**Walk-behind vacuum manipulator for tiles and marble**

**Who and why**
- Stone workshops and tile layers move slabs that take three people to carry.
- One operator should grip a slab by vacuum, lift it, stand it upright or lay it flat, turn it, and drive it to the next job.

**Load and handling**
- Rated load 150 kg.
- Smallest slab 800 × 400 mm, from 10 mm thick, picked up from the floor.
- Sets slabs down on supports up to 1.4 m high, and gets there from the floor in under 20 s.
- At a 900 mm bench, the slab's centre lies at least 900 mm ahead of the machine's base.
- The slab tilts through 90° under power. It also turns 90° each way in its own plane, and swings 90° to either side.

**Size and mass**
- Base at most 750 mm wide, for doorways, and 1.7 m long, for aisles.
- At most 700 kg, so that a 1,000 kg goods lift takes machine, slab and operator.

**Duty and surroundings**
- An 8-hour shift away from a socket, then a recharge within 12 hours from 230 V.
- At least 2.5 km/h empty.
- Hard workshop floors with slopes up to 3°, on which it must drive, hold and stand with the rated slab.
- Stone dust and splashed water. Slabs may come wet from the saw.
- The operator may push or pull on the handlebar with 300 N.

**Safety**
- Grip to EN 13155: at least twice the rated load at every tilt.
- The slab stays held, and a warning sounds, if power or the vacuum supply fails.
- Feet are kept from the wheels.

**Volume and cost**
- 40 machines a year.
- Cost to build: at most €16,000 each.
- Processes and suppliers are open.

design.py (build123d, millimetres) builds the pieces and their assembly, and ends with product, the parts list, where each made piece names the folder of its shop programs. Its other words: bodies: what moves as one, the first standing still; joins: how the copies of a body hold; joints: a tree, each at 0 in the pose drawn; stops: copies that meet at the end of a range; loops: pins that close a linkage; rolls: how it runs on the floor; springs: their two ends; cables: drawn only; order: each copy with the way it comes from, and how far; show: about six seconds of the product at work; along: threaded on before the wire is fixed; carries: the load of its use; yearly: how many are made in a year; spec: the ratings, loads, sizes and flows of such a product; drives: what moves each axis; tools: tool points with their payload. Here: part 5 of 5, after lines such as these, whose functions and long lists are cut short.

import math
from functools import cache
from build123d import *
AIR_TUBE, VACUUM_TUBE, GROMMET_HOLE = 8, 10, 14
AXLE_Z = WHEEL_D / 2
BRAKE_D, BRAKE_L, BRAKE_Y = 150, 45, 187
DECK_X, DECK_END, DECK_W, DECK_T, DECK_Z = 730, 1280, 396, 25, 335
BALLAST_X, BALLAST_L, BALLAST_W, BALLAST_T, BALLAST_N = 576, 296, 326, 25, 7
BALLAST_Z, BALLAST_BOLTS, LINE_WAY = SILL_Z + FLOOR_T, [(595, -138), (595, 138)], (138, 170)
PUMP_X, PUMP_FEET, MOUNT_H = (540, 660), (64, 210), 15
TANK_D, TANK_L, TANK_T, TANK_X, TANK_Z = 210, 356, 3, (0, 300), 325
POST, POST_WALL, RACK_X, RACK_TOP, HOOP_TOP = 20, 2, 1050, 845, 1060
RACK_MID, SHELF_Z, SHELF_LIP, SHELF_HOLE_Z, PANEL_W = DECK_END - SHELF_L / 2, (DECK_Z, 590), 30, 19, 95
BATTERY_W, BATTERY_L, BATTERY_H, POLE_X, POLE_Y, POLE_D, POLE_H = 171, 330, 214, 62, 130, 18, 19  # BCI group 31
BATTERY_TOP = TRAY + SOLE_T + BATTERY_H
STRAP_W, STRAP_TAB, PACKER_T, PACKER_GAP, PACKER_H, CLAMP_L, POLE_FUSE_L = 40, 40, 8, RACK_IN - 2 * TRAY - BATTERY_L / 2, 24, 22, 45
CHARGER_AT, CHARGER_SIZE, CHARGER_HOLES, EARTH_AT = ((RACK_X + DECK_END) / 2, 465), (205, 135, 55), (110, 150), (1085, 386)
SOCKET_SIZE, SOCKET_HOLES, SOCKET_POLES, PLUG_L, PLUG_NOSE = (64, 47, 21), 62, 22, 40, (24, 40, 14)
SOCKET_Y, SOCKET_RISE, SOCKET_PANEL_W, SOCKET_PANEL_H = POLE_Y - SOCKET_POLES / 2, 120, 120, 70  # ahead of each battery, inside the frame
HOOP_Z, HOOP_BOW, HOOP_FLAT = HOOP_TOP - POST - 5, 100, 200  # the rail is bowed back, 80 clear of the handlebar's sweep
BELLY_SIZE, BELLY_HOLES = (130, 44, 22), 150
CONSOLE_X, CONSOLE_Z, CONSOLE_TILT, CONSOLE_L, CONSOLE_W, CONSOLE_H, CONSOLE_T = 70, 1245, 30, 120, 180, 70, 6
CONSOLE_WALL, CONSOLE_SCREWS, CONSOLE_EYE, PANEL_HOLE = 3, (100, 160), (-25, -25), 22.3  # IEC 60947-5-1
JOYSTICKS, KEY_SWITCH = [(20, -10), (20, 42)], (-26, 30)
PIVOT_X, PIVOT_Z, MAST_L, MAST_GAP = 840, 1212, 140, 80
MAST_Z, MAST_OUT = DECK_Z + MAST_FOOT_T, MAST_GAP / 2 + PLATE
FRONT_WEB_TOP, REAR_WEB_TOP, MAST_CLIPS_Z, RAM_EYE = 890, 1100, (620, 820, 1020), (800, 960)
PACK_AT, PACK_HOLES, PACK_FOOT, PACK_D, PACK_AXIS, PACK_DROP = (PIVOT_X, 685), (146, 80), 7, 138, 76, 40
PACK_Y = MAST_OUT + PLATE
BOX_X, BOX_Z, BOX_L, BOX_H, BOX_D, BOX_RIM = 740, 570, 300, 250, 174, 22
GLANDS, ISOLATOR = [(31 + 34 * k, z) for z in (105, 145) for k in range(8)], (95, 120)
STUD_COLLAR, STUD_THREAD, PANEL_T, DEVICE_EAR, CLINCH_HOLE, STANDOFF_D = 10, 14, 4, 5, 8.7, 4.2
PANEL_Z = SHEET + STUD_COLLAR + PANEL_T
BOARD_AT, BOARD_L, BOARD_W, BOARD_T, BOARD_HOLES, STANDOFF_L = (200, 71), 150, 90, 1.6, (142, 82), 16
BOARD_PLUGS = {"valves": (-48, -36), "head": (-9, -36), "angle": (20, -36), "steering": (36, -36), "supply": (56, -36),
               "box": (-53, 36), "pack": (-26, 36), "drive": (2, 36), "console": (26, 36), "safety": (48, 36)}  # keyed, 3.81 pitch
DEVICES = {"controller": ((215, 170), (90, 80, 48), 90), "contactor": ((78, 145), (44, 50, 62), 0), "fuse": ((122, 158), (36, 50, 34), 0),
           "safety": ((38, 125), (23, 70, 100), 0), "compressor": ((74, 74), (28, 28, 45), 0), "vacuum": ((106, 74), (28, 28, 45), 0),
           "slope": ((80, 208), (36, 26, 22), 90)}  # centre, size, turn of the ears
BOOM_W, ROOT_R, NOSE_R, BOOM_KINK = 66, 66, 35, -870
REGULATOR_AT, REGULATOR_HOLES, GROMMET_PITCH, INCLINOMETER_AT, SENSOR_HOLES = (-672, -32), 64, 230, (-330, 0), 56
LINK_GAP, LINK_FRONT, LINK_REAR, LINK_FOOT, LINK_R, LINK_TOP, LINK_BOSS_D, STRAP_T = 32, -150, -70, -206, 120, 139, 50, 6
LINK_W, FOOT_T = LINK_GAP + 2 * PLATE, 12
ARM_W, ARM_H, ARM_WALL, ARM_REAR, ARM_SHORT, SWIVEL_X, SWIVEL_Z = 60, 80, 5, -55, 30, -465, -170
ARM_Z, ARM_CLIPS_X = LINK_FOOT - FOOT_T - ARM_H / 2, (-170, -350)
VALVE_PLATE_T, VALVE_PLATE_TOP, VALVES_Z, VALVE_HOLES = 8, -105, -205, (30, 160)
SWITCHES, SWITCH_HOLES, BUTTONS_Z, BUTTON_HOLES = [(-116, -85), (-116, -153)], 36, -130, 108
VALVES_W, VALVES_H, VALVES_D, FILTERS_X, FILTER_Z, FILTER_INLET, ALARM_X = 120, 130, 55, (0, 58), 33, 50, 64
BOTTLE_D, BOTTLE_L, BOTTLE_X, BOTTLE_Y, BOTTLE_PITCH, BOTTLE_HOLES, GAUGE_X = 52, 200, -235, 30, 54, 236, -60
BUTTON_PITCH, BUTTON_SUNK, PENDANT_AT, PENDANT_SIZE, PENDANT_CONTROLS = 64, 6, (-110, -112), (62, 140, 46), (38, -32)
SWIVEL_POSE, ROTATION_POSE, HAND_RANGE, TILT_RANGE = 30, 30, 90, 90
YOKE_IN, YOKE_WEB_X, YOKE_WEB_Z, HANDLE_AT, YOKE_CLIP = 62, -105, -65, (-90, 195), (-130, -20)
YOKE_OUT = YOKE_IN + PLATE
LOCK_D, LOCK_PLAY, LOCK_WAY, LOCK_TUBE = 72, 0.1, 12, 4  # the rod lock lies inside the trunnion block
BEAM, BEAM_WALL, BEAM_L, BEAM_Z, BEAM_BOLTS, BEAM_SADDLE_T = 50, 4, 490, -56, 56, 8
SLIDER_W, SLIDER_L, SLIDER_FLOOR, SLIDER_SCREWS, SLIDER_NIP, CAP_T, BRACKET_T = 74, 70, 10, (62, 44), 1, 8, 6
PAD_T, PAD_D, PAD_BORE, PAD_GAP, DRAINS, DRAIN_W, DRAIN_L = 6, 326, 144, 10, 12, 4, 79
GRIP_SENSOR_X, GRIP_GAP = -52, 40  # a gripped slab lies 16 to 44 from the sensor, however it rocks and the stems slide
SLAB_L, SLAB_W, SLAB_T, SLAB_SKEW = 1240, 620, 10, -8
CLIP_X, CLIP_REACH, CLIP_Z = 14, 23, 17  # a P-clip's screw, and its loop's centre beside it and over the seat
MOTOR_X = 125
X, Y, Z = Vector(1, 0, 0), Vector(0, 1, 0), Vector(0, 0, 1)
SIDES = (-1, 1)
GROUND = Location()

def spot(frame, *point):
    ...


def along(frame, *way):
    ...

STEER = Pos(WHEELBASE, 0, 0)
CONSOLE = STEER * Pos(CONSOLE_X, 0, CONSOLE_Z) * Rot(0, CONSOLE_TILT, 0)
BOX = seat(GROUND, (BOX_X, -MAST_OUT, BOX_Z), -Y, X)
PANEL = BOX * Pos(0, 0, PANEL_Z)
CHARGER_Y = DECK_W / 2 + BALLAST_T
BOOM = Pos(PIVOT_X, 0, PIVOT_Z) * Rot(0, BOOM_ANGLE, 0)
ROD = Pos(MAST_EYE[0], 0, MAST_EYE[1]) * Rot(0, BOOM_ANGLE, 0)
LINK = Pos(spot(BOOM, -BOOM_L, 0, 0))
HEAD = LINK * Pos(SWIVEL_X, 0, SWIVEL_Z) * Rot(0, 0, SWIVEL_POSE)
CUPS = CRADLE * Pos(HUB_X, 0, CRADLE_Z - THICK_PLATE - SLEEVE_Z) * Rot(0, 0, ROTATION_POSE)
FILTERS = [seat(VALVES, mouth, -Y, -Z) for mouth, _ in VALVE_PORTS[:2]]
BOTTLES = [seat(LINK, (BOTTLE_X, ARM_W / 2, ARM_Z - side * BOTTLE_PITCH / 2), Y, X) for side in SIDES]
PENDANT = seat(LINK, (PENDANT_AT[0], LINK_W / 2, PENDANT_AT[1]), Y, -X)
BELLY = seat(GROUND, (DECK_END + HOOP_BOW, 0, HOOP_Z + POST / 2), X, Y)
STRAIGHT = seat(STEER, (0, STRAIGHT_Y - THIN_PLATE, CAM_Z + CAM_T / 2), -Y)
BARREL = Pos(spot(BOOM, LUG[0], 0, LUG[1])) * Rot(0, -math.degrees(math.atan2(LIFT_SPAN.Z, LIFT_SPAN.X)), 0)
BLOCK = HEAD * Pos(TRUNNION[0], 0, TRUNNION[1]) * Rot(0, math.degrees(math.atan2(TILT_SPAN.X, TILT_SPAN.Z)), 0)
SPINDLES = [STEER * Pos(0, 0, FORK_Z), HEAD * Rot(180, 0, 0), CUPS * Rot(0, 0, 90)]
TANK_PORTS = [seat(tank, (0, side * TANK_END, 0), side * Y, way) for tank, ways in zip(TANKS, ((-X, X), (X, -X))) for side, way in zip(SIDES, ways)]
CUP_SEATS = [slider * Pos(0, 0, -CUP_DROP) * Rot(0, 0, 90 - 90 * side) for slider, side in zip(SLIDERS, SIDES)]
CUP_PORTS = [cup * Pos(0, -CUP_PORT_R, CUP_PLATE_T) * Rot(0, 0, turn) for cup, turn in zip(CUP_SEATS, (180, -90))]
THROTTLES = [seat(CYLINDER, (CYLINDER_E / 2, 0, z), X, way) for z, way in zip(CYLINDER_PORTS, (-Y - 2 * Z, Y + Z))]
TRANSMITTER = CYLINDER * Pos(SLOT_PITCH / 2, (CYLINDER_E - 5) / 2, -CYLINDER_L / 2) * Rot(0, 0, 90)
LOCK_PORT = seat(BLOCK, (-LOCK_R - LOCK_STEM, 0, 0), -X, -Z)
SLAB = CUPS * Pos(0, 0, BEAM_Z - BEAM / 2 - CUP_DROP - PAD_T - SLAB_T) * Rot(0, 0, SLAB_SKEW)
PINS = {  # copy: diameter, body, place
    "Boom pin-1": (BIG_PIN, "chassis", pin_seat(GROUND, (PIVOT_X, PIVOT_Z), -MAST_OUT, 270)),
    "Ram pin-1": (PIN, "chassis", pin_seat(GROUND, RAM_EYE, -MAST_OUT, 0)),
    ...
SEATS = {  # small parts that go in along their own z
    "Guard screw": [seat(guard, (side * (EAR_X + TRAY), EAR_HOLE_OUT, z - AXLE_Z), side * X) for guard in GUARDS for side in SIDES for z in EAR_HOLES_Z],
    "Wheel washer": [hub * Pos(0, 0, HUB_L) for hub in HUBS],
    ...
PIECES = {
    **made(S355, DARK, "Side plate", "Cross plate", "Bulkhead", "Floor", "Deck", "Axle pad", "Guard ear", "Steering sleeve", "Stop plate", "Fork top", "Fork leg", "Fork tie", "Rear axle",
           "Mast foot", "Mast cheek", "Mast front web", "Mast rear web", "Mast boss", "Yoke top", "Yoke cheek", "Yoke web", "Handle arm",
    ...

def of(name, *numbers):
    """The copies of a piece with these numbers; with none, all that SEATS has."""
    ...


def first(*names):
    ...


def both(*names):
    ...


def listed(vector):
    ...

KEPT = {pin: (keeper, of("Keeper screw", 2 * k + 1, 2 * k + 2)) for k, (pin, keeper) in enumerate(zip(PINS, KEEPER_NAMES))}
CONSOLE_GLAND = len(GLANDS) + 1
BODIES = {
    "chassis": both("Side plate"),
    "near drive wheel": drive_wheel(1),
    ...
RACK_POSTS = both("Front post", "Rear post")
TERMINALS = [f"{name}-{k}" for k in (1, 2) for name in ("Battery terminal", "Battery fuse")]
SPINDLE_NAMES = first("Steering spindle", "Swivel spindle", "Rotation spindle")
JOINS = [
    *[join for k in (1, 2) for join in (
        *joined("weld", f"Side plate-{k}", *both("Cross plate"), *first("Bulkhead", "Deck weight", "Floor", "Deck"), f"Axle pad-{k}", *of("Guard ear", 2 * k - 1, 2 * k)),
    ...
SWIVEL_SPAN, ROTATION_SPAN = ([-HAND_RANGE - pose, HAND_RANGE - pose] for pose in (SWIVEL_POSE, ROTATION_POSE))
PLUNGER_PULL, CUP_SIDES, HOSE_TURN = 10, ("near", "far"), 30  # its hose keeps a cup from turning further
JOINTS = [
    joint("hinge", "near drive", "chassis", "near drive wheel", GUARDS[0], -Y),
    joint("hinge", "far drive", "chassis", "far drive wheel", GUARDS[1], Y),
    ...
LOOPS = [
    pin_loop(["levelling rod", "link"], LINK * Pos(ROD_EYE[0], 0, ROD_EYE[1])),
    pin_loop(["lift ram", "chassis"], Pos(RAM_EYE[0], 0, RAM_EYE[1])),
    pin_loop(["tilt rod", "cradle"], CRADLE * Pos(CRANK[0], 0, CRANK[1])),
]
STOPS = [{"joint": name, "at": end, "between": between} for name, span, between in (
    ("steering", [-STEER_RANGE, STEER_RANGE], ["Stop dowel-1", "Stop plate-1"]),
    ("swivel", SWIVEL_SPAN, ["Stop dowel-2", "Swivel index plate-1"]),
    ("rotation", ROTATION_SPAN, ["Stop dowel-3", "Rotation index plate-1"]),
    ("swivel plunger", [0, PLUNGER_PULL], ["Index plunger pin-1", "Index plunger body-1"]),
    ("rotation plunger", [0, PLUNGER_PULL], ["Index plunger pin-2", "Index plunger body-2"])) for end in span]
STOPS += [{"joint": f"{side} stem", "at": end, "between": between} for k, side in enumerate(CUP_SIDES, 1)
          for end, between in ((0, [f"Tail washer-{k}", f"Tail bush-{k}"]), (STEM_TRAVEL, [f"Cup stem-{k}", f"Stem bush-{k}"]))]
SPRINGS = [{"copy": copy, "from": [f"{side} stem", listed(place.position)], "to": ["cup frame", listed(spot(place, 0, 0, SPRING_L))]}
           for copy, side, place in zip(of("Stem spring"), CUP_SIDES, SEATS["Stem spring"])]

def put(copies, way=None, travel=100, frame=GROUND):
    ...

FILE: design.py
def sideways(copies, travel=100, frame=GROUND):
    """The near one of a pair from its side, then the far one from the other."""
    return [put(copy, side * Y, travel, frame) for copy, side in zip(copies, SIDES)]


def fit(name, *numbers, travel=50):
    """Small parts go in along their own axis; those that come the same way share a step."""
    ways = {}
    for copy in of(name, *numbers):
        ways.setdefault(tuple(listed(along(SEATS[name][int(copy.rsplit("-")[1]) - 1], *Z))), []).append(copy)
    return [put(copies, way, travel) for way, copies in ways.items()]


def group(name, *steps):
    return {"group": name, "steps": list(steps)}


def pinned(pin):
    place, (keeper, _), k = PINS[pin][2], KEPT[pin], list(PINS).index(pin)
    return [put(pin, Z, 130, place), {"put": [keeper], "path": [listed(along(place, 6, 0, 0)), listed(along(place, 0, 0, 40))]}, *fit("Keeper screw", 2 * k + 1, 2 * k + 2)]


def bearing_set(k):
    frame, rings = SPINDLES[k - 1], lambda n: [f"Bearing outer ring-{n}", f"Bearing inner ring-{n}"]
    return [put(rings(2 * k - 1), -Z, 60, frame), put(f"Shaft seal-{k}", -Z, 40, frame), put(SPINDLE_NAMES[k - 1], -Z, 260, frame), put(rings(2 * k), Z, 100, frame), *fit("Spindle lock nut", k, travel=80)]


def tank(k):
    fittings = [put("Dump valve-1", -Y), *fit("Air gauge"), *fit("Safety valve"), put("Receiver elbow-1", Y)] if k == 1 else [put("Tank plug-1", -Y), put("Tank elbow-1", Y)]
    return [group(f"tank {k}", put(first("Air receiver", "Vacuum reservoir")[k - 1]), *fit("Drain cock", k), *fittings), put(f"@tank {k}", Z, 300)]


def battery(k):
    """Its clamps and leads go on at the bench; it slides in from the rear and is plugged in."""
    return [group(f"strap {k}", put(f"Battery strap-{k}"), *fit("Strap nut", 2 * k - 1, 2 * k, travel=20), put(of("Battery packer", *range(4 * k - 3, 4 * k + 1)), -Z, 20)),
            group(f"battery {k}", put(f"Battery-{k}"), put(f"@strap {k}", Z, 250), put(TERMINALS[2 * k - 2:2 * k], Z, 30)), put(f"@battery {k}", X, 250),
            {"put": [f"Battery plug-{k}"], "path": [[0, 0, PLUG_NOSE[0] + 6], [0, 150, 0]]}]


def cup(k):
    """A spanner on the collar's flats holds the stem against its screw and its nut."""
    return [group(f"stem {k}", put(f"Cup stem-{k}"), put(f"Ball retainer-{k}", -Z), put([f"Cup ball-{k}", f"Cup ball race-{k}"], -Z), *fit("Stem washer", k), *fit("Stem screw", k)),
            group(f"slider {k}", put(f"Cup slider-{k}"), *fit("Stem bush", k)), group(f"slider cap {k}", put(f"Slider cap-{k}"), *fit("Tail bush", k)),
            group(f"cup {k}", put(f"Suction cup plate-{k}"), put([f"Suction cup seal-{k}", f"Suction cup pad-{k}"], -Z), *fit("Cup elbow", k), put(f"@stem {k}", Z),
                  *fit("Retainer screw", *range(3 * k - 2, 3 * k + 1), travel=120), put(f"@slider {k}", Z), *fit("Spring seat", k, travel=80), *fit("Stem spring", k, travel=80)),
            put(f"@cup {k}", -Z, 120), put(f"@slider cap {k}", Z, 40), *fit("Wing screw", k), *fit("Slider screw", *range(4 * k - 3, 4 * k + 1), travel=30), *fit("Tail washer", k), *fit("Stem nut", k),
            *fit("Spring pin", k, travel=30)]


ORDER = [
    put("Floor-1"), put("Cross plate-2", -X), put("Bulkhead-1", X), *sideways(both("Side plate")), put(["Cross plate-1", *both("Axle pad")], Z, 200),
    *sideways([of("Guard ear", 1, 2), of("Guard ear", 3, 4)]), put("Deck-1", Z), put("Steering sleeve-1", -Z, 300), put("Deck weight-1", -Z, 300), put("Stop plate-1", -Z, 250),
    put("Shelf-1", Z), put(RACK_POSTS, Z), put(["Shelf-2", "Shelf-3", "Hoop rail-1"], X, 300), put(both("Shelf weight"), X, 300), put("Rack panel-1", -Y), put(both("Socket panel"), -X), put("Charger plate-1", Y), *fit("Post plug"),
    put("Belly switch-1", X), put(both("Battery socket"), -X), *fit("Rack screw"),

    *bearing_set(1), put("Steering seal-1", Z),
    group("fork", put("Fork top-1"), put(both("Fork leg"), -Z), put("Fork tie-1", -X), put("Fork tie-2", X), put("Rear axle-1", Y, 450), *fit("Stop dowel", 1)),
    put("@fork", -Z, 250), *fit("Flange screw", *range(1, 7)),
    put(first("Transaxle case", "Traction motor") + both("Half shaft"), -Z, 200), *fit("Axle bolt", travel=80),
    *tank(1), *tank(2), *[{"put": of("Tank shim")[k::2], "path": [[0, 0, 23], [0, 100 * side, 0]]} for k, side in enumerate(SIDES)], *fit("Tank screw"),
    put(both("Wheel key"), Z), *sideways([[f"Drive wheel-{k}", f"Drive wheel tread-{k}"] for k in (1, 2)], 150),
    *sideways([[f"Rear wheel-{k}", f"Rear wheel tread-{k}", f"Rear wheel bearings-{k}"] for k in (1, 2)], 150), *fit("Wheel washer"), *fit("Wheel lock nut"),
    *sideways([of("Wheel guard", 1, 3), of("Wheel guard", 2, 4)], 150), *fit("Guard screw", travel=20),

    *[put(plate, Z, 300) for plate in of("Ballast plate", *range(1, BALLAST_N + 1))], put("Pump plate-1", Z), *fit("Ballast washer"), *fit("Ballast bolt", travel=250),
    *fit("Rubber mount"), put(first("Vacuum pump", "Compressor"), Z), *fit("Pump screw", travel=200),
    *[group(f"hood side {k}", put(f"Hood side-{k}"), put(of("Hood cleat", *range(3 * k - 2, 3 * k + 1)), -side * Y, 40)) for k, side in enumerate(SIDES, 1)],
    *sideways(["@hood side 1", "@hood side 2"]), *fit("Hood screw"), put("Hood-1", Z, 400), *fit("Lid screw"),

    group("mast", put("Mast foot-1"), put(first("Mast front web", "Mast rear web"), Z), *sideways(both("Mast cheek")), put(both("Mast boss"), Z)),
    put("@mast", Z, 800), *fit("Mast washer"), *fit("Mast bolt", travel=60), put(of("Line clip", 1, 2, 3), X, 40), *fit("Clip screw", 1, 2, 3, travel=20),
    put("Pack bracket-1", Y, 200), *fit("Bracket screw"), put("Power pack-1", Y, 200), *fit("Pack screw"), put("Charger-1", Y, 200), *fit("Charger screw", travel=80), *fit("Earth lug"), *fit("Earth screw", travel=80),
    group("panel", put("Mounting plate-1"), put(of("Standoff"), -Z, 30, PANEL), put(first("Traction controller", "Contactor", "Main fuse", "Safety relay", "Slope switch") + both("Pump relay"), Z, 100, PANEL), *fit("Device screw", travel=110),
          put("Logic board-1", -Y), *fit("Board screw")),
    group("control box", put("Control box-1"), *fit("Panel stud", travel=200), put("Control box end-1", -X), put("Control box end-2", X), group("box frame", put("Control box frame-1"), *fit("Clinch nut", travel=20)), put("@box frame", -Y), put("Control box gasket-1", -Y)),
    *fit("Box stud"), put("@control box", -Y, 200), *fit("Box nut", travel=220), put("@panel", -Y, 250), *fit("Panel nut", travel=220),  # box and panel each hang on their studs
    *fit("Cable gland", *range(1, CONSOLE_GLAND), travel=20),
    *[{"put": [copy for copy, (x, _) in zip(of("Gland nut"), GLANDS) if side * (x - BOX_L / 2) > 0], "path": [[0, 0, 14], [-12 * side, 0, 16], [0, -150, 0]]} for side in SIDES],
    put("Isolator knob-1", Z), {"put": ["Isolator switch-1"], "path": [[0, 0, -25], [0, -150, 0]]}, put("Control box cover-1", -Y, 250), *fit("Cover screw"),
    *battery(1), *battery(2), *fit("Strap washer"), *fit("Strap screw"),

    group("console", put("Console-1"), *fit("Console insert"), put(both("Joystick") + ["Key switch-1"], Z, 30, CONSOLE), put("Emergency stop button-1", -Y),
          {"put": ["Emergency stop contacts-1"], "path": [[0, 14, 0], listed(along(CONSOLE, 0, 0, -80))]}, put(both("Joystick contacts") + ["Key switch contacts-1"], -Z, 80, CONSOLE)),
    group("tiller", put("Tiller hub-1"), put("Steering cam-1", Z), put("Tiller column-1", Z), put("Tiller neck-1", X), put("Handlebar-1", X),
          put("Console plate-1", Z, 50, CONSOLE), put("Column plug-1", Z, 30), *fit("Handlebar plug"), *fit("Cable gland", CONSOLE_GLAND), put("@console", Z, 100, CONSOLE), *fit("Console screw", travel=30)),
    put("@tiller", Z, 1000), *fit("Tiller bolt", travel=100), *fit("Tiller nut"), put("Steering switch bracket-1", -Y, 150), *fit("Deck screw", travel=100), *fit("Steering sensor", travel=130),

    group("boom", put("Boom near side-1"), put(first("Boom top", "Boom bottom", "Boom boss"), Y), put("Boom far side-1", Y), *sideways([[f"Pin collar-{k}", f"Nose doubler-{k}"] for k in (1, 2)]), *fit("Boom bush"),
          put(first("Filter regulator", "Regulator dial", "Regulator bowl"), -Y), put("Boom inclinometer-1", Y), *fit("Boom screw"), *fit("Regulator fitting"), *fit("Boom grommet")),
    put("@boom", (-1, 0, 0.3), 300), *pinned("Boom pin-1"),
    put(first("Lift cylinder barrel", "Lift cylinder rod"), (-1, 0, -0.45), 300), *pinned("Ram pin-1"), *pinned("Knuckle pin-2"),

    group("link", put("Link plate-1"), put(first("Link front strap", "Link rear strap", "Link boss"), Y), put("Link plate-2", Y), put("Link foot-1", -Z), put("Arm-1", -Z), put("Valve plate-1", X),
          put("Swivel sleeve-1", -X), put("Swivel index plate-1", Z), *fit("Knuckle bush"), *bearing_set(2), put("End cover-1", -Z), put(of("Line clip", 4, 5), -Z), *fit("Clip screw", 4, 5),
          put("Valve block-1", X), put(both("Vacuum switch"), -Y), put(["Release station-1", *both("Release button")], -X), *fit("Link screw"), put(both("Vacuum filter"), -Z), put("Vacuum alarm-1", Z),
          put(both("Reserve bottle"), Y), *fit("Bottle screw", travel=80), *fit("Vacuum gauge"),
          group("pendant", put(first("Pendant", "Pendant stop button", "Pendant joystick")), put("Pendant magnet-1", -Y, 20)), put("@pendant", Y), put("Warning sign-1", -Y)),
    put("@link", -X, 200), *pinned("Knuckle pin-1"),
    group("levelling rod", put("Levelling rod-1"), put("Rod nut-1", X, 80, ROD), put("Rod nut-2", -X, 80, ROD), put(["Rod end-1", "Rod end ball-1"], X, 80, ROD), put(["Rod end-2", "Rod end ball-2"], -X, 80, ROD)),
    put("@levelling rod", Z), *pinned("Rod pin-1"), *pinned("Eye pin-1"),

    group("yoke", put("Yoke top-1"), put("Yoke web-1", -Z), *sideways(both("Yoke cheek"), frame=HEAD), *sideways(both("Handle arm"), frame=HEAD), *fit("Tilt bush", 1, 2), *fit("Handle"), *fit("Stop dowel", 2),
          put("Line clip-6", Y, 40, HEAD), *fit("Clip screw", 6)),
    put("@yoke", Z, 200), *fit("Flange screw", *range(7, 13), travel=80), *fit("Plunger washer", 1), put(["Index plunger body-1", "Index plunger pin-1"], Z),
    group("cradle", put("Cradle plate-1"), put(["Rotation sleeve-1", *both("Cradle lug", "Crank lug")], Z), *fit("Stop dowel", 3), *bearing_set(3),
          group("cap", put("Sleeve cap-1"), {"put": ["Cap O-ring-1"], "in_place": "opened"}), put("@cap", Z),
          group("saddle", put("Saddle plate-1"), put(both("Saddle cheek"), -Z)), put("Rotation index plate-1", -Z), put("@saddle", -Z), *fit("Flange screw", *range(13, 19), travel=100),
          *fit("Plunger washer", 2), put(["Index plunger body-2", "Index plunger pin-2"], Z)),
    put("@cradle", -Z, 200), *pinned("Stub pin-1"), *pinned("Stub pin-2"),
    group("tilt cylinder", put(first("Tilt cylinder body", "Tilt cylinder rod", "Tilt transmitter")),
          group("trunnion", put("Trunnion block-1"), *fit("Tilt bush", 3, 4), put("Rod lock-1", Z, 60, BLOCK), *fit("Lock elbow")),
          put("@trunnion", Z, 300, BLOCK), put("Lock cover-1", Z, 250, BLOCK),  # shop air holds the lock open while it goes onto the rod
          *fit("Cylinder screw", travel=80), *fit("Throttle elbow"), put("Rod nut-3", Z, 80, BLOCK), put(["Rod end-3", "Rod end ball-3"], Z, 80, BLOCK)),
    put("@tilt cylinder", -Z, 450, BLOCK), *pinned("Stub pin-3"), *pinned("Stub pin-4"), *pinned("Eye pin-2"),
    group("cup frame", put("Cup beam-1"), *fit("Crush tube", travel=60), *fit("Beam plug"), group("sensor", put("Sensor bracket-1"), put("Grip sensor-1", Z)), put("@sensor", -Z), *fit("Sensor screw"), *cup(1), *cup(2)),  # the cups would bar the bracket's way
    put("@cup frame", -Z, 150), *fit("Beam bolt", travel=100), *fit("Beam nut"), put("Tile-1", -Z),
]

# ---- Cables and hoses
FREE_SPAN = 60  # over a joint, a line hangs free for this length at least


def leg(body, frame, *corners, shift=(0, 0, 0)):
    return [(body, spot(frame, *(Vector(*corner) + Vector(*shift)))) for corner in corners]


def line(d, *legs, radius=None, finish="black rubber"):
    """It runs from corner to corner, and takes each as widely as the radius and its neighbours allow."""
    bodies, spots = zip(*[corner for part in legs for corner in part])
    runs = [b - a for a, b in zip(spots, spots[1:])]
    turns = [0, *[math.tan(math.radians(a.get_angle(b)) / 2) for a, b in zip(runs, runs[1:])], 0]
    room = [min(radius or 5 * d, *[runs[n].length / max(turns[n] + turns[n + 1], 1e-6) for n in (k - 1, k) if 0 <= n < len(runs)]) * turns[k] for k in range(len(spots))]
    through = []
    for k, run in enumerate(runs):
        way = run.normalized()
        through.append([bodies[k], listed(spots[k] + way * room[k]), listed(way)])
        if run.length - room[k] - room[k + 1] > (1 if bodies[k] == bodies[k + 1] else FREE_SPAN):
            through.append([bodies[k + 1], listed(spots[k + 1] - way * room[k + 1]), listed(way)])
        elif k == len(runs) - 1:
            through[-1] = [bodies[-1], listed(spots[-1]), listed(way)]
    return {"d": d, "finish": finish, "through": through}


def fixed(*corners, shift=(0, 0, 0)):
    return leg("chassis", GROUND, *corners, shift=shift)


def boxed(*corners):
    return leg("chassis", BOX, *corners)


def from_gland(k, inside, level):
    """From a device in the control box, out through gland k and down to that height."""
    x, z = GLANDS[k]
    return boxed(*inside, (x, 0, z)) + fixed((BOX_X + x, -MAST_OUT - z, level))


def onto(k, y, top, x=None):
    """From the top of a device to the line of gland k."""
    u, z = GLANDS[k]
    return [(x or u, y, top), (x or u, y, z), (u, 20, z)] if x else [(u, y, top), (u, y, z)]


def plug(name):
    """The top of that plug on the logic board, in the control box's frame."""
    return BOARD_AT[0] + BOARD_PLUGS[name][0], BOARD_AT[1] + BOARD_PLUGS[name][1], BOARD_TOP


def over(point, z):
    return *point[:2], z


def top_of(name):
    return PANEL_Z + DEVICES[name][1][2]


def tube_in(body, elbow_seat, lead, outlet=0):
    return leg(body, elbow_seat, (lead, 0, 16.5 + 18 * outlet), (14, 0, 16.5 + 18 * outlet))


RISER_X, RISER_Y, BUNDLE_Z = PIVOT_X + MAST_L / 2 + CLIP_Z, CLIP_X - CLIP_REACH, ARM_Z - ARM_H / 2 - CLIP_Z
BOARD_TOP = PANEL_Z + STANDOFF_L - PANEL_T + BOARD_T + 9
SOCKET_X, MINUS_Y = RACK_X - BRACKET_T - SOCKET_SIZE[2] / 2, POLE_Y - SOCKET_POLES
BLOCK_FRONT, BLOCK_SIDE, BLOCK_Z = ARM_REAR + VALVE_PLATE_T, VALVES_W - ARM_W / 2, PACK_AT[1] - PACK_DROP
CHARGER_FACE = CHARGER_AT[0] - CHARGER_SIZE[0] / 2


def up_the_mast(u, v):
    """Through the clips, over the rear web, under the boom's boss and into the boom."""
    return (fixed((RISER_X, RISER_Y, MAST_CLIPS_Z[-1] + 50), (RISER_X + 14, RISER_Y, 1150), shift=(u, v, 0))
            + leg("boom", BOOM, (-30, RISER_Y, -95), (-95, RISER_Y, -28), (-200, RISER_Y, -24), shift=(0, v, u)))


def down_to_valves(u, v):
    """Out of the boom's tip, and in a hanging loop to the valve block's inlets."""
    return (leg("boom", BOOM, (-1000, RISER_Y, 0), (-1225, 0, 0), shift=(0, v, u))
            + leg("link", LINK, (15, 0, -85), (98, 0, -198), (85, 0, -252), (BLOCK_FRONT + VALVES_D, 0, -252), shift=(0, 2 * v, u)))


def along_the_arm(u, v):
    """Through the clips under the arm, and up the far side of the yoke."""
    return (leg("link", LINK, (-135, RISER_Y, BUNDLE_Z), (ARM_CLIPS_X[1] - 30, RISER_Y, BUNDLE_Z), (SWIVEL_X + 5, RISER_Y, BUNDLE_Z - 45), shift=(0, v, u))
            + leg("yoke", HEAD, (-30, 130, -170), *[(YOKE_CLIP[0] - CLIP_REACH, YOKE_OUT + CLIP_Z, YOKE_CLIP[1] + rise) for rise in (-90, 70)], shift=(v, u, 0)))


def under_the_arm(u, v, z):
    """From the valve block's far side."""
    return leg("link", LINK, (-20 + 2 * u, BLOCK_SIDE, z), (-20 + 2 * u, BLOCK_SIDE + 40 + v, z), (-55 + u, BLOCK_SIDE + 25 + v, BUNDLE_Z - 24 + u)) + along_the_arm(u, v)


def from_filter(k, u):
    return leg("link", FILTERS[k], (20, 0, FILTER_INLET), (62, 0, FILTER_INLET)) + along_the_arm(u, 0)


def battery_lead(k, side):
    """From a pole's clamp over the battery's lid, forward out of the rack, and down into the plug."""
    x, z, top = RACK_MID - POLE_X, SHELF_Z[k] + BATTERY_TOP + 11, SHELF_Z[k] + SOCKET_RISE + SOCKET_SIZE[0] / 2 + PLUG_L
    y, start = (POLE_Y, [(x - POLE_FUSE_L, POLE_Y, z)]) if side > 0 else (MINUS_Y, [(x, CLAMP_L - POLE_Y, z), (x, MINUS_Y, z)])
    return fixed(*start, (SOCKET_X, y, z), (SOCKET_X, y, top))


def into_socket(k, y, lead):
    """Up into the pole at y of battery k's socket."""
    low = SHELF_Z[k] + SOCKET_RISE - SOCKET_SIZE[0] / 2
    return fixed((SOCKET_X, y, low - lead), (SOCKET_X, y, low))


def through_the_boom_side(k):
    """From inside the boom through a grommet into the regulator."""
    return leg("boom", SEATS["Boom grommet"][k], (0, 0, -28), (0, 0, 28)) + leg("boom", SEATS["Regulator fitting"][k], (0, 0, 48), (0, 0, 6))


def to_the_cups(u, v):
    return leg("yoke", HEAD, (-240, 112, 40), (-315, 78, -20), shift=(0, u, v)) + leg("cup frame", CUPS, (-85, 150, 15), (-105, 125, -55), shift=(u, 0, v))


def from_tank(k, outlet, u, v):
    """From a tank's elbow down between the tanks, through both cross plates, and up past the ballast."""
    (y, z), gap, mouth = LINE_WAY, sum(TANK_X) / 2, spot(TANK_PORTS[2 * k + 1], 14, 0, 16.5 + 18 * outlet)
    return fixed(mouth, (gap + v, mouth.Y, TANK_Z)) + fixed((gap + v, y, TANK_Z - 60), (gap + v, y, z), (460 - v, y, z), (460 - v, y, 308), shift=(0, u, v))


def to_the_mast(u, v):
    return fixed((700, LINE_WAY[0] + v, 378), (RISER_X + u, LINE_WAY[0] + v, 388), (RISER_X + u, RISER_Y + v, 388))


def across(k, inside, z, *corners):
    """From gland k across the back of the mast at that height."""
    return from_gland(k, inside, z) + fixed((958, -90, z), *corners)


def to_the_motor(v, y, top):
    way, z = LINE_WAY
    return fixed((700, -150, 378), (460 + v, -way, 310), (460 + v, -way, z), (145 - v, -way, z), (145 - v, -way, 262), shift=(0, 0, -v)) + fixed((MOTOR_X, y, 262 - v), (MOTOR_X, y, AXLE_Z + top))


# Supply: two 12 V 125 Ah batteries, each with a 125 A fuse on its plus pole and its own plug, give 24 V in series, with neither pole on the frame. Their leads and plugs lie inside the frame.
#   Plus: isolator, fuse block, contactor. Minus: straight to the contactor's other pole.
#   24 V 100 A, behind the contactor: traction controller (90 A), or power pack (45 A) and compressor (18 A, by its fused relay). The board's DRIVE and TRAVEL lines keep the two groups apart.
#   24 V ahead of the contactor: vacuum pump (6 A) by a 10 A fuse and its relay; safety relay and logic board by a 5 A fuse (the board's 5 V 0.2 A rail feeds the microcontroller).
#   24 V 13.5 A from the charger, by the 20 A fuse; its interlock stops travel, and its mains earth is bonded to the frame.
#   SAFE, 24 V 2 A through the safety relay: tilt and grip valves. RUN, 24 V 1 A from SAFE through the off-centre contact of either lift and tilt joystick: pump signal, lowering valve and the rod lock's valve.
# Traction motor: controller, two 16 mm2 cores. Both wheel brakes and the encoder: the controller's brake output and encoder input, 6 x 0.75 mm2. Belly switch: the controller's emergency reverse input, 2 x 0.75 mm2.
# Power pack: contactor, two 10 mm2 cores. Its speed controller and the cylinder's lowering valve: pulsed board outputs; the cylinder's pressure sensor: an analogue input; 6 x 0.75 mm2, by the pack's terminals.
# Head harness, 25 x 0.25 mm2, to the valve block's terminals: both tilt valves, lock valve, grip valves and alarm on board outputs; vacuum switches, release buttons, tilt transmitter, grip sensor,
#   the pendant's joystick and its contact on board inputs; the pendant's two stop channels to the safety relay.
# Boom inclinometer and steering sensor: analogue inputs, 3 x 0.34 mm2 each. Slope switch: a board input, 3 x 0.34 mm2, inside the box.
# Console cable, 18 x 0.34 mm2: the lift and tilt joystick and its contact to board inputs; the travel joystick and its contact to the traction controller; the key switch and both stop channels to the safety relay.
# Either emergency stop, or the key: the safety relay drops the contactor and the supply of every valve coil; the brakes and the rod lock fall in, the seat valves shut, and the grip valves stay as they are.
# Broken cores: joysticks give 1 to 9 V and sensors 2 to 10 V, so an open core reads 0 V, which is a fault: the board stops every motion and refuses release.
#   Whatever the board reads, lift and tilt have no supply while both joysticks rest.
# Lift: the pump raises, and the boom sinks by its own weight, both as fast as the joystick asks. Pressure and angle give the load: the board stops raising at 165 kg, and lowering when the stems take weight.
#   The inclinometer slows the boom 2 degrees before each end. Without power, the valve's knob lowers it.
# Travel: the board permits it only with the pack at rest, and with a slab only at full vacuum. A slab counts as there if the grip sensor, a vacuum switch or the load says so.
#   Its LIMIT line sets the speed: empty 0.9 m/s, with a slab 0.45, or 0.15 with the boom over 20 degrees. The steering angle lowers this so that the machine turns at 0.3 rad/s at most, 0.15 with a slab:
#   at full lock that is 54 or 27 mm/s at the axle, and 0.42 or 0.21 m/s at the hoop rail.
# Side stability: with a slab, the board raises the boom over 20 degrees, or drives with it there, only while the tiller is within 20 degrees of straight and the slope switch reads under 3 degrees.
#   If either is passed with the boom up, the alarm sounds and the boom can only be lowered. With the boom lower, a slope over 3 degrees sounds it too, and leaves 0.15 m/s.
# Vacuum: each cup has its own filter, grip valve, reserve and check valve, so that a burst supply tube or a leak at the other cup leaves it shut in. The pump runs while the cups grip.
#   The switches are set to -0.8 bar, at which the cups hold 13800 N: at a friction of 0.3 and the worst tilt, 73 degrees, 2.7 times 150 kg and 2.4 times 165, gripped at the centre. Under that the board refuses to raise or tilt.
# Alarm: the grip's vacuum arms it, and only the board's QUIET line keeps it still; low vacuum, a blown fuse or a cut harness sounds it from its own battery.
# Release: both buttons lie in series with the plus of the release coils, and the board switches their minus only when the load reads as set down.
# Tilt: the rod lock holds it at every angle, and opens only while a joystick asks for tilt. First the board sets both sides of the piston to balance the load that it has weighed, at the angle that the transmitter reads;
#   it then shifts them to move, and drops the lock if the speed passes 15 degrees a second. The throttles bound the speed.
#   The cap side gets more than 2 bar only to bring the slab flat: at 9 bar it levels 150 kg that were gripped 150 mm off their centre.
RED = "#a02018 plastic"
CABLES = [
    *[line(9, battery_lead(k, side), finish=RED if side > 0 else "black rubber") for k in (0, 1) for side in SIDES],
    line(9, into_socket(0, POLE_Y, 40)[::-1], fixed((SOCKET_X, 188, 383), (SOCKET_X, 188, 590)), into_socket(1, MINUS_Y, 68)),  # the link between the batteries
    line(9, across(10, onto(10, 128, top_of("contactor"), 92), 404, (958, 30, 404), (975, 85, 372)), into_socket(0, MINUS_Y, 50)),
    line(9, across(11, [(110, BOX_H - 50, 132), (110, 140, 132), (133, 80, 145)], 428, (958, 110, 428), (1005, 155, 428), (1005, 155, 615)), into_socket(1, POLE_Y, 25), finish=RED),
    line(8, across(0, [(130, 140, top_of("fuse")), (130, 140, 86), (36, 62, 86), (31, 24, 105)], 416, (958, CHARGER_Y + 25, 416), (1010, CHARGER_Y + 25, 446), (CHARGER_FACE, CHARGER_Y + 25, 446))),
    line(3, fixed((CHARGER_FACE, CHARGER_Y + 12, 415), (CHARGER_FACE - 20, CHARGER_Y + 12, 415), (CHARGER_FACE - 20, CHARGER_Y + 2, EARTH_AT[1]), (EARTH_AT[0] - 6, CHARGER_Y + 2, EARTH_AT[1])), finish="#6a9a20 plastic"),
    *[line(8, across(k, inside, z, (958, y - 60, z), (928, y, z + 60), (928, y, PACK_AT[1] - 23)))
      for k, inside, z, y in ((8, [(62, 138, top_of("contactor")), (62, 138, 145), (31, 40, 145)], 444, 140), (9, onto(9, 126, top_of("contactor")), 458, 120))],
    line(7, across(3, [plug("pack"), over(plug("pack"), 105), (133, 45, 105)], 490, (958, 60, 490), (985, PACK_Y + 80, 560), (985, PACK_Y + 80, PACK_AT[1]), (PACK_AT[0] + 110, PACK_Y + 80, PACK_AT[1]))),
    line(9, from_gland(13, onto(13, 165, top_of("controller")), 384), to_the_motor(0, 35, 54)),
    line(9, from_gland(14, onto(14, 165, top_of("controller")), 372), to_the_motor(11, 10, 54)),
    line(7, from_gland(12, onto(12, 140, top_of("controller"), 180), 396), to_the_motor(-11, 97, 46)),
    *[line(5, fixed((MOTOR_X + 15 * side, 100, AXLE_Z + 42), (MOTOR_X + 15 * side, 100, 228), (105, side * (BRAKE_Y + 22), 228), (0, side * (BRAKE_Y + 22), 228), (0, side * (BRAKE_Y + 22), AXLE_Z + BRAKE_D / 2))) for side in SIDES],
    *[line(7, from_gland(k, onto(k, 74, top_of("vacuum"), DEVICES[name][0][0]), z), fixed((x, -122, z), (x, -92, z))) for k, name, x, z in ((1, "compressor", PUMP_X[1], 360), (2, "vacuum", PUMP_X[0], 348))],
    line(9, from_gland(7, [plug("console"), over(plug("console"), 105), (269, 50, 105)], 500), fixed((985, -32, 500), (962, -28, 760)), leg("tiller", STEER, (0, -60, 1080)),
         leg("tiller", CONSOLE, (*CONSOLE_EYE, -70), (*CONSOLE_EYE, 45), (CONSOLE_EYE[0], 15, 45))),
    *[line(3, leg("tiller", CONSOLE, (*CONSOLE_EYE, 4), (*CONSOLE_EYE, 15), (x, y, 15), (x, y, z))) for x, y, z in (*[(x, y, CONSOLE_T + CONSOLE_H - CONSOLE_WALL - 42) for x, y in (*JOYSTICKS, KEY_SWITCH)], (0, -55, CONSOLE_T + CONSOLE_H / 2 - 15))],
    line(6, from_gland(6, onto(6, *plug("steering")[1:]), 490), leg("chassis", STRAIGHT, (0, 0, 60), (0, 0, 20))),
    line(6, from_gland(15, onto(15, 150, top_of("controller"), 250), 440), fixed((1030, -203, 385), (DECK_END - 10, -205, 385), (DECK_END - 10, -205, HOOP_Z - 5), (DECK_END + 30, -203, HOOP_Z + 10)),
         leg("chassis", BELLY, (-125, 0, 14), (-BELLY_SIZE[0] / 2, 0, 14))),
    line(6, from_gland(5, [plug("angle"), over(plug("angle"), 75), (201, 32, 105)], 505), fixed((RISER_X, RISER_Y - 9, 505)), up_the_mast(0, -9), leg("boom", BOOM, (INCLINOMETER_AT[0], -12, 0), (INCLINOMETER_AT[0], BOOM_W / 2, 0))),
    line(10, from_gland(4, [plug("head"), over(plug("head"), 62), (167, 50, 105)], 476), fixed((RISER_X + 5.5, RISER_Y, 476)), up_the_mast(5.5, 0), down_to_valves(5.5, 0)),
    line(5, leg("link", LINK, (LINK_FRONT - 12, 15, -160), (LINK_FRONT - 12, 40, -160), (LINK_FRONT - 12, 40, -195), (BLOCK_FRONT, 40, -195))),
    line(7, leg("link", PENDANT, (0, PENDANT_SIZE[1] / 2, 23), (0, PENDANT_SIZE[1] / 2 + 32, 23)), leg("link", LINK, (-95, 130, -10), (-38, 130, -150), (-38, BLOCK_SIDE, -150))),
    line(4, leg("link", LINK, (BLOCK_FRONT + FILTER_Z - 24, ALARM_X, -124), (-64, ALARM_X, -124), (-64, ALARM_X, -155), (BLOCK_FRONT, ALARM_X, -155))),

    *[line(4, leg("link", LINK, (x + 27, -LINK_W / 2 - 28, z + rise), (-20 + rise, -LINK_W / 2 - 30, z + rise), (-20 + rise, -LINK_W / 2 - 30, z - 80), (-20 + rise, -ARM_W / 2, z - 80)))
      for x, z in SWITCHES for rise in (-10, 10)],  # each vacuum switch has a lead and a sensing tube
    line(3, under_the_arm(-7, -8, -215), leg("yoke", HEAD, (-160, 93, 130)), leg("tilt barrel", TRANSMITTER, (44, 0, 40), (2, 0, 65))),
    line(5, under_the_arm(6.6, 7.4, -200), to_the_cups(0, 9), leg("cup frame", CUPS, (-110, 40, -40), (-85, 0, -32), (GRIP_SENSOR_X, 0, -32), (GRIP_SENSOR_X, 0, BEAM_Z - BEAM / 2 + 20))),
    *[line(d, boxed(*wire)) for d, wire in (  # in the control box
        (8, [(108, BOX_H - 50, 106), (114, 146, 106), (114, 146, top_of("fuse"))]),
        (8, [(126, 174, top_of("fuse")), (126, 174, 118), (66, 162, 118), (66, 162, top_of("contactor"))]),
        (8, [(76, 146, top_of("contactor")), (76, 146, 160), (182, 190, 160), (182, 190, top_of("controller"))]),
        (8, [(92, 158, top_of("contactor")), (92, 158, 146), (215, 192, 146), (215, 192, top_of("controller"))]),
        (4, [(98, 122, top_of("contactor")), (98, 122, 96), (98, 84, 96), (98, 84, top_of("vacuum"))]),
        (3, [(84, 122, top_of("contactor")), (84, 122, 122), (250, 60, 122), over(plug("supply"), 80), plug("supply")]),
        (4, [(114, 135, top_of("fuse")), (114, 135, 78), (114, 84, 78), (114, 84, top_of("vacuum"))]),
        (4, [(76, 122, top_of("contactor")), (76, 122, 96), (82, 84, 96), (82, 84, top_of("compressor"))]),
        (4, [(116, 64, top_of("vacuum")), (116, 64, 78), over(plug("box"), 78), plug("box")]),
        (4, [(84, 64, top_of("compressor")), (84, 52, 88), (135, 56, 88), over(plug("box"), 88), plug("box")]),
        (4, [(*DEVICES["slope"][0], top_of("slope")), (*DEVICES["slope"][0], 62), (154, 200, 62), (154, plug("box")[1], 62), (154, *plug("box")[1:])]),
        (4, [(38, 100, top_of("safety")), (38, 100, 132), over(plug("safety"), 132), plug("safety")]),
        (5, [(136, 150, top_of("fuse")), (136, 150, 74), over(plug("supply"), 74), plug("supply")]),
        (4, [(38, 150, top_of("safety")), (38, 150, 130), (62, 152, 130), (62, 152, top_of("contactor"))]),
        (4, [plug("drive"), over(plug("drive"), 85), (plug("drive")[0], 138, 85), (plug("drive")[0], 138, top_of("controller"))]),
        (4, [plug("console"), over(plug("console"), 85), (245, 138, 85), (245, 138, top_of("controller"))]),  # these four part from their harness at its plug
        (5, [plug("head"), over(plug("head"), 58), over(plug("valves"), 58), plug("valves")]),
        *[(4, [plug(name), over(plug(name), 168), (38, y, 168), (38, y, top_of("safety"))]) for name, y in (("console", 116), ("head", 108))])],

    # Vacuum: pump, reservoir, valve block with a reserve for each cup, filters, cups
    line(VACUUM_TUBE, from_tank(1, 0, -7, 7), fixed((PUMP_X[0] + 4, 150, 385), (PUMP_X[0] + 4, 93, 385))),
    line(VACUUM_TUBE, from_tank(1, 1, 7, 7), to_the_mast(-5.5, 0), up_the_mast(-5.5, 0), down_to_valves(-5.5, -6)),
    *[line(6, leg("link", bottle, (BOTTLE_L / 2, 0, BOTTLE_Y), (BOTTLE_L / 2 + 30, 0, BOTTLE_Y)), leg("link", LINK, (BLOCK_FRONT - 25, ARM_W / 2 + BOTTLE_Y, z), (BLOCK_FRONT, ARM_W / 2 + BOTTLE_Y, z)))
      for bottle, z in zip(BOTTLES, (-222, -256))],
    line(VACUUM_TUBE, from_filter(1, 5), to_the_cups(5, 0), leg("cup frame", CUPS, (-115, 10, -58), (-75, -125, -8), (75, -125, -8)), tube_in("near cup", CUP_PORTS[0], 75), radius=90),
    line(VACUUM_TUBE, from_filter(0, -5), to_the_cups(-6, 0), leg("cup frame", CUPS, (-125, 45, -100), (-40, 35, -104)), tube_in("far cup", CUP_PORTS[1], 75), radius=90),
    # Air: compressor, receiver, regulator, valve block, tilt cylinder, rod lock
    line(AIR_TUBE, from_tank(0, 0, -7, -7), fixed((PUMP_X[1] + 4, 145, 400), (PUMP_X[1] + 4, 93, 434))),
    line(AIR_TUBE, from_tank(0, 1, 7, -7), to_the_mast(0, 8.5), up_the_mast(0, 8.5), through_the_boom_side(0)),
    line(AIR_TUBE, through_the_boom_side(1)[::-1], down_to_valves(0, 9)),
    line(AIR_TUBE, under_the_arm(0, 7.5, -230), leg("yoke", HEAD, (-250, 100, 65), (-262, 70, 170), (-225, 20, 262)), tube_in("tilt barrel", THROTTLES[0], 95), radius=70),
    line(AIR_TUBE, under_the_arm(0, -7.5, -250), leg("yoke", HEAD, (-195, 75, 215)), tube_in("tilt barrel", THROTTLES[1], 65), radius=70),
    line(LOCK_TUBE, under_the_arm(7, -8, -215), leg("tilt barrel", BLOCK, (-75, 92, -85)), tube_in("tilt barrel", LOCK_PORT, 65), radius=35),
    # Oil: pressure and return between power pack and cylinder, and beside them the lead of its valve and sensor
    *[line(d, fixed((PACK_AT[0] - 60, 110 + k, BLOCK_Z), (736, 110 + k, BLOCK_Z), (736, 110 + k, 535 + k), (736, 250 - k, 535 + k), (736, 250 - k, 760), (760, 190 - k, 915 + k)),
           leg("lift barrel", BARREL, (400, 110 - k, 40), (260 + k, 110 - k, 40), (260 + k, 30, 40)), radius=110) for d, k in ((12, 0), (12, 25), (7, 12.5))],  # the loop pays out as the boom rises
]

product = {
    "name": "Mobile vacuum manipulator for tiles and marble, 150 kg",
    "yearly": 40,
    "pieces": PIECES,
    "bodies": BODIES,
    "joins": JOINS,
    "joints": JOINTS,
    "loops": LOOPS,
    "stops": STOPS,
    "springs": SPRINGS,
    "rolls": {"along": [-1, 0, 0], "wheels": [["near drive", "Drive wheel tread-1"], ["far drive", "Drive wheel tread-2"], ["near rear wheel", "Rear wheel tread-1"], ["far rear wheel", "Rear wheel tread-2"]]},
    "drives": [  # one motor drives both wheels through the differential; each is listed with half its torque
        {"joint": "near drive", "by": ["Transaxle case-1", "Half shaft-1"], "rated": 48, "peak": 120, "speed": 407, "brake": True},
        {"joint": "far drive", "by": ["Transaxle case-1", "Half shaft-2"], "rated": 48, "peak": 120, "speed": 407, "brake": True},
        {"joint": "lift", "by": ["Lift cylinder barrel-1", "Lift cylinder rod-1"], "rated": 3200, "peak": 3400, "speed": 5, "brake": True},  # at the load limit and at 68 bar, boom level; its brake is the seat valve
        {"joint": "tilt", "by": ["Tilt cylinder body-1", "Tilt cylinder rod-1"], "rated": 500, "peak": 550, "speed": 12, "brake": True},  # 9 bar with the slab upright; its brake is the rod lock, 780 N m upright and 345 flat
    ],
    "tools": [{"on": "Cup beam-1", "at": listed(spot(SLAB, 0, 0, SLAB_T)), "payload_kg": 150}],
    "cables": CABLES,
    "order": ORDER,
    "show": [
        {"move": {"lift": -48}, "seconds": 1.2},
        {"move": {"lift": 0}, "seconds": 1.1},
        {"move": {"roll": 400}, "seconds": 0.9},
        {"move": {"swivel plunger": PLUNGER_PULL, "rotation plunger": PLUNGER_PULL}, "seconds": 0.2},
        {"move": {"swivel": -SWIVEL_POSE, "tilt": TILT_RANGE, "rotation": -ROTATION_POSE}, "seconds": 1.3},
        {"move": {"swivel": SWIVEL_SPAN[1], "rotation": ROTATION_SPAN[1], "steering": 40}, "seconds": 1.2},
        {"move": {"swivel plunger": 0, "rotation plunger": 0}, "seconds": 0.2},
    ],
    "carries": [{"on": both("Suction cup plate"), "newtons": 1470}],
    "spec": {
        "grams": 627000,
        "volts": 24, "watts": 300, "run_hours": 8,  # the mean draw over a shift
        "flows": [{"of": "air", "bar": 0.9, "in": listed(spot(cup_seat, 0, 0, -PAD_T / 2)), "out": listed(spot(port, 20, 0, 16.5)), "bore": 5} for cup_seat, port in zip(CUP_SEATS, CUP_PORTS)],
        "loads": [{"in": "Air receiver-1", "bar": 12}, {"on": "Handlebar-1", "newtons": 300, "way": [1, 0, 0]}],
    },
}
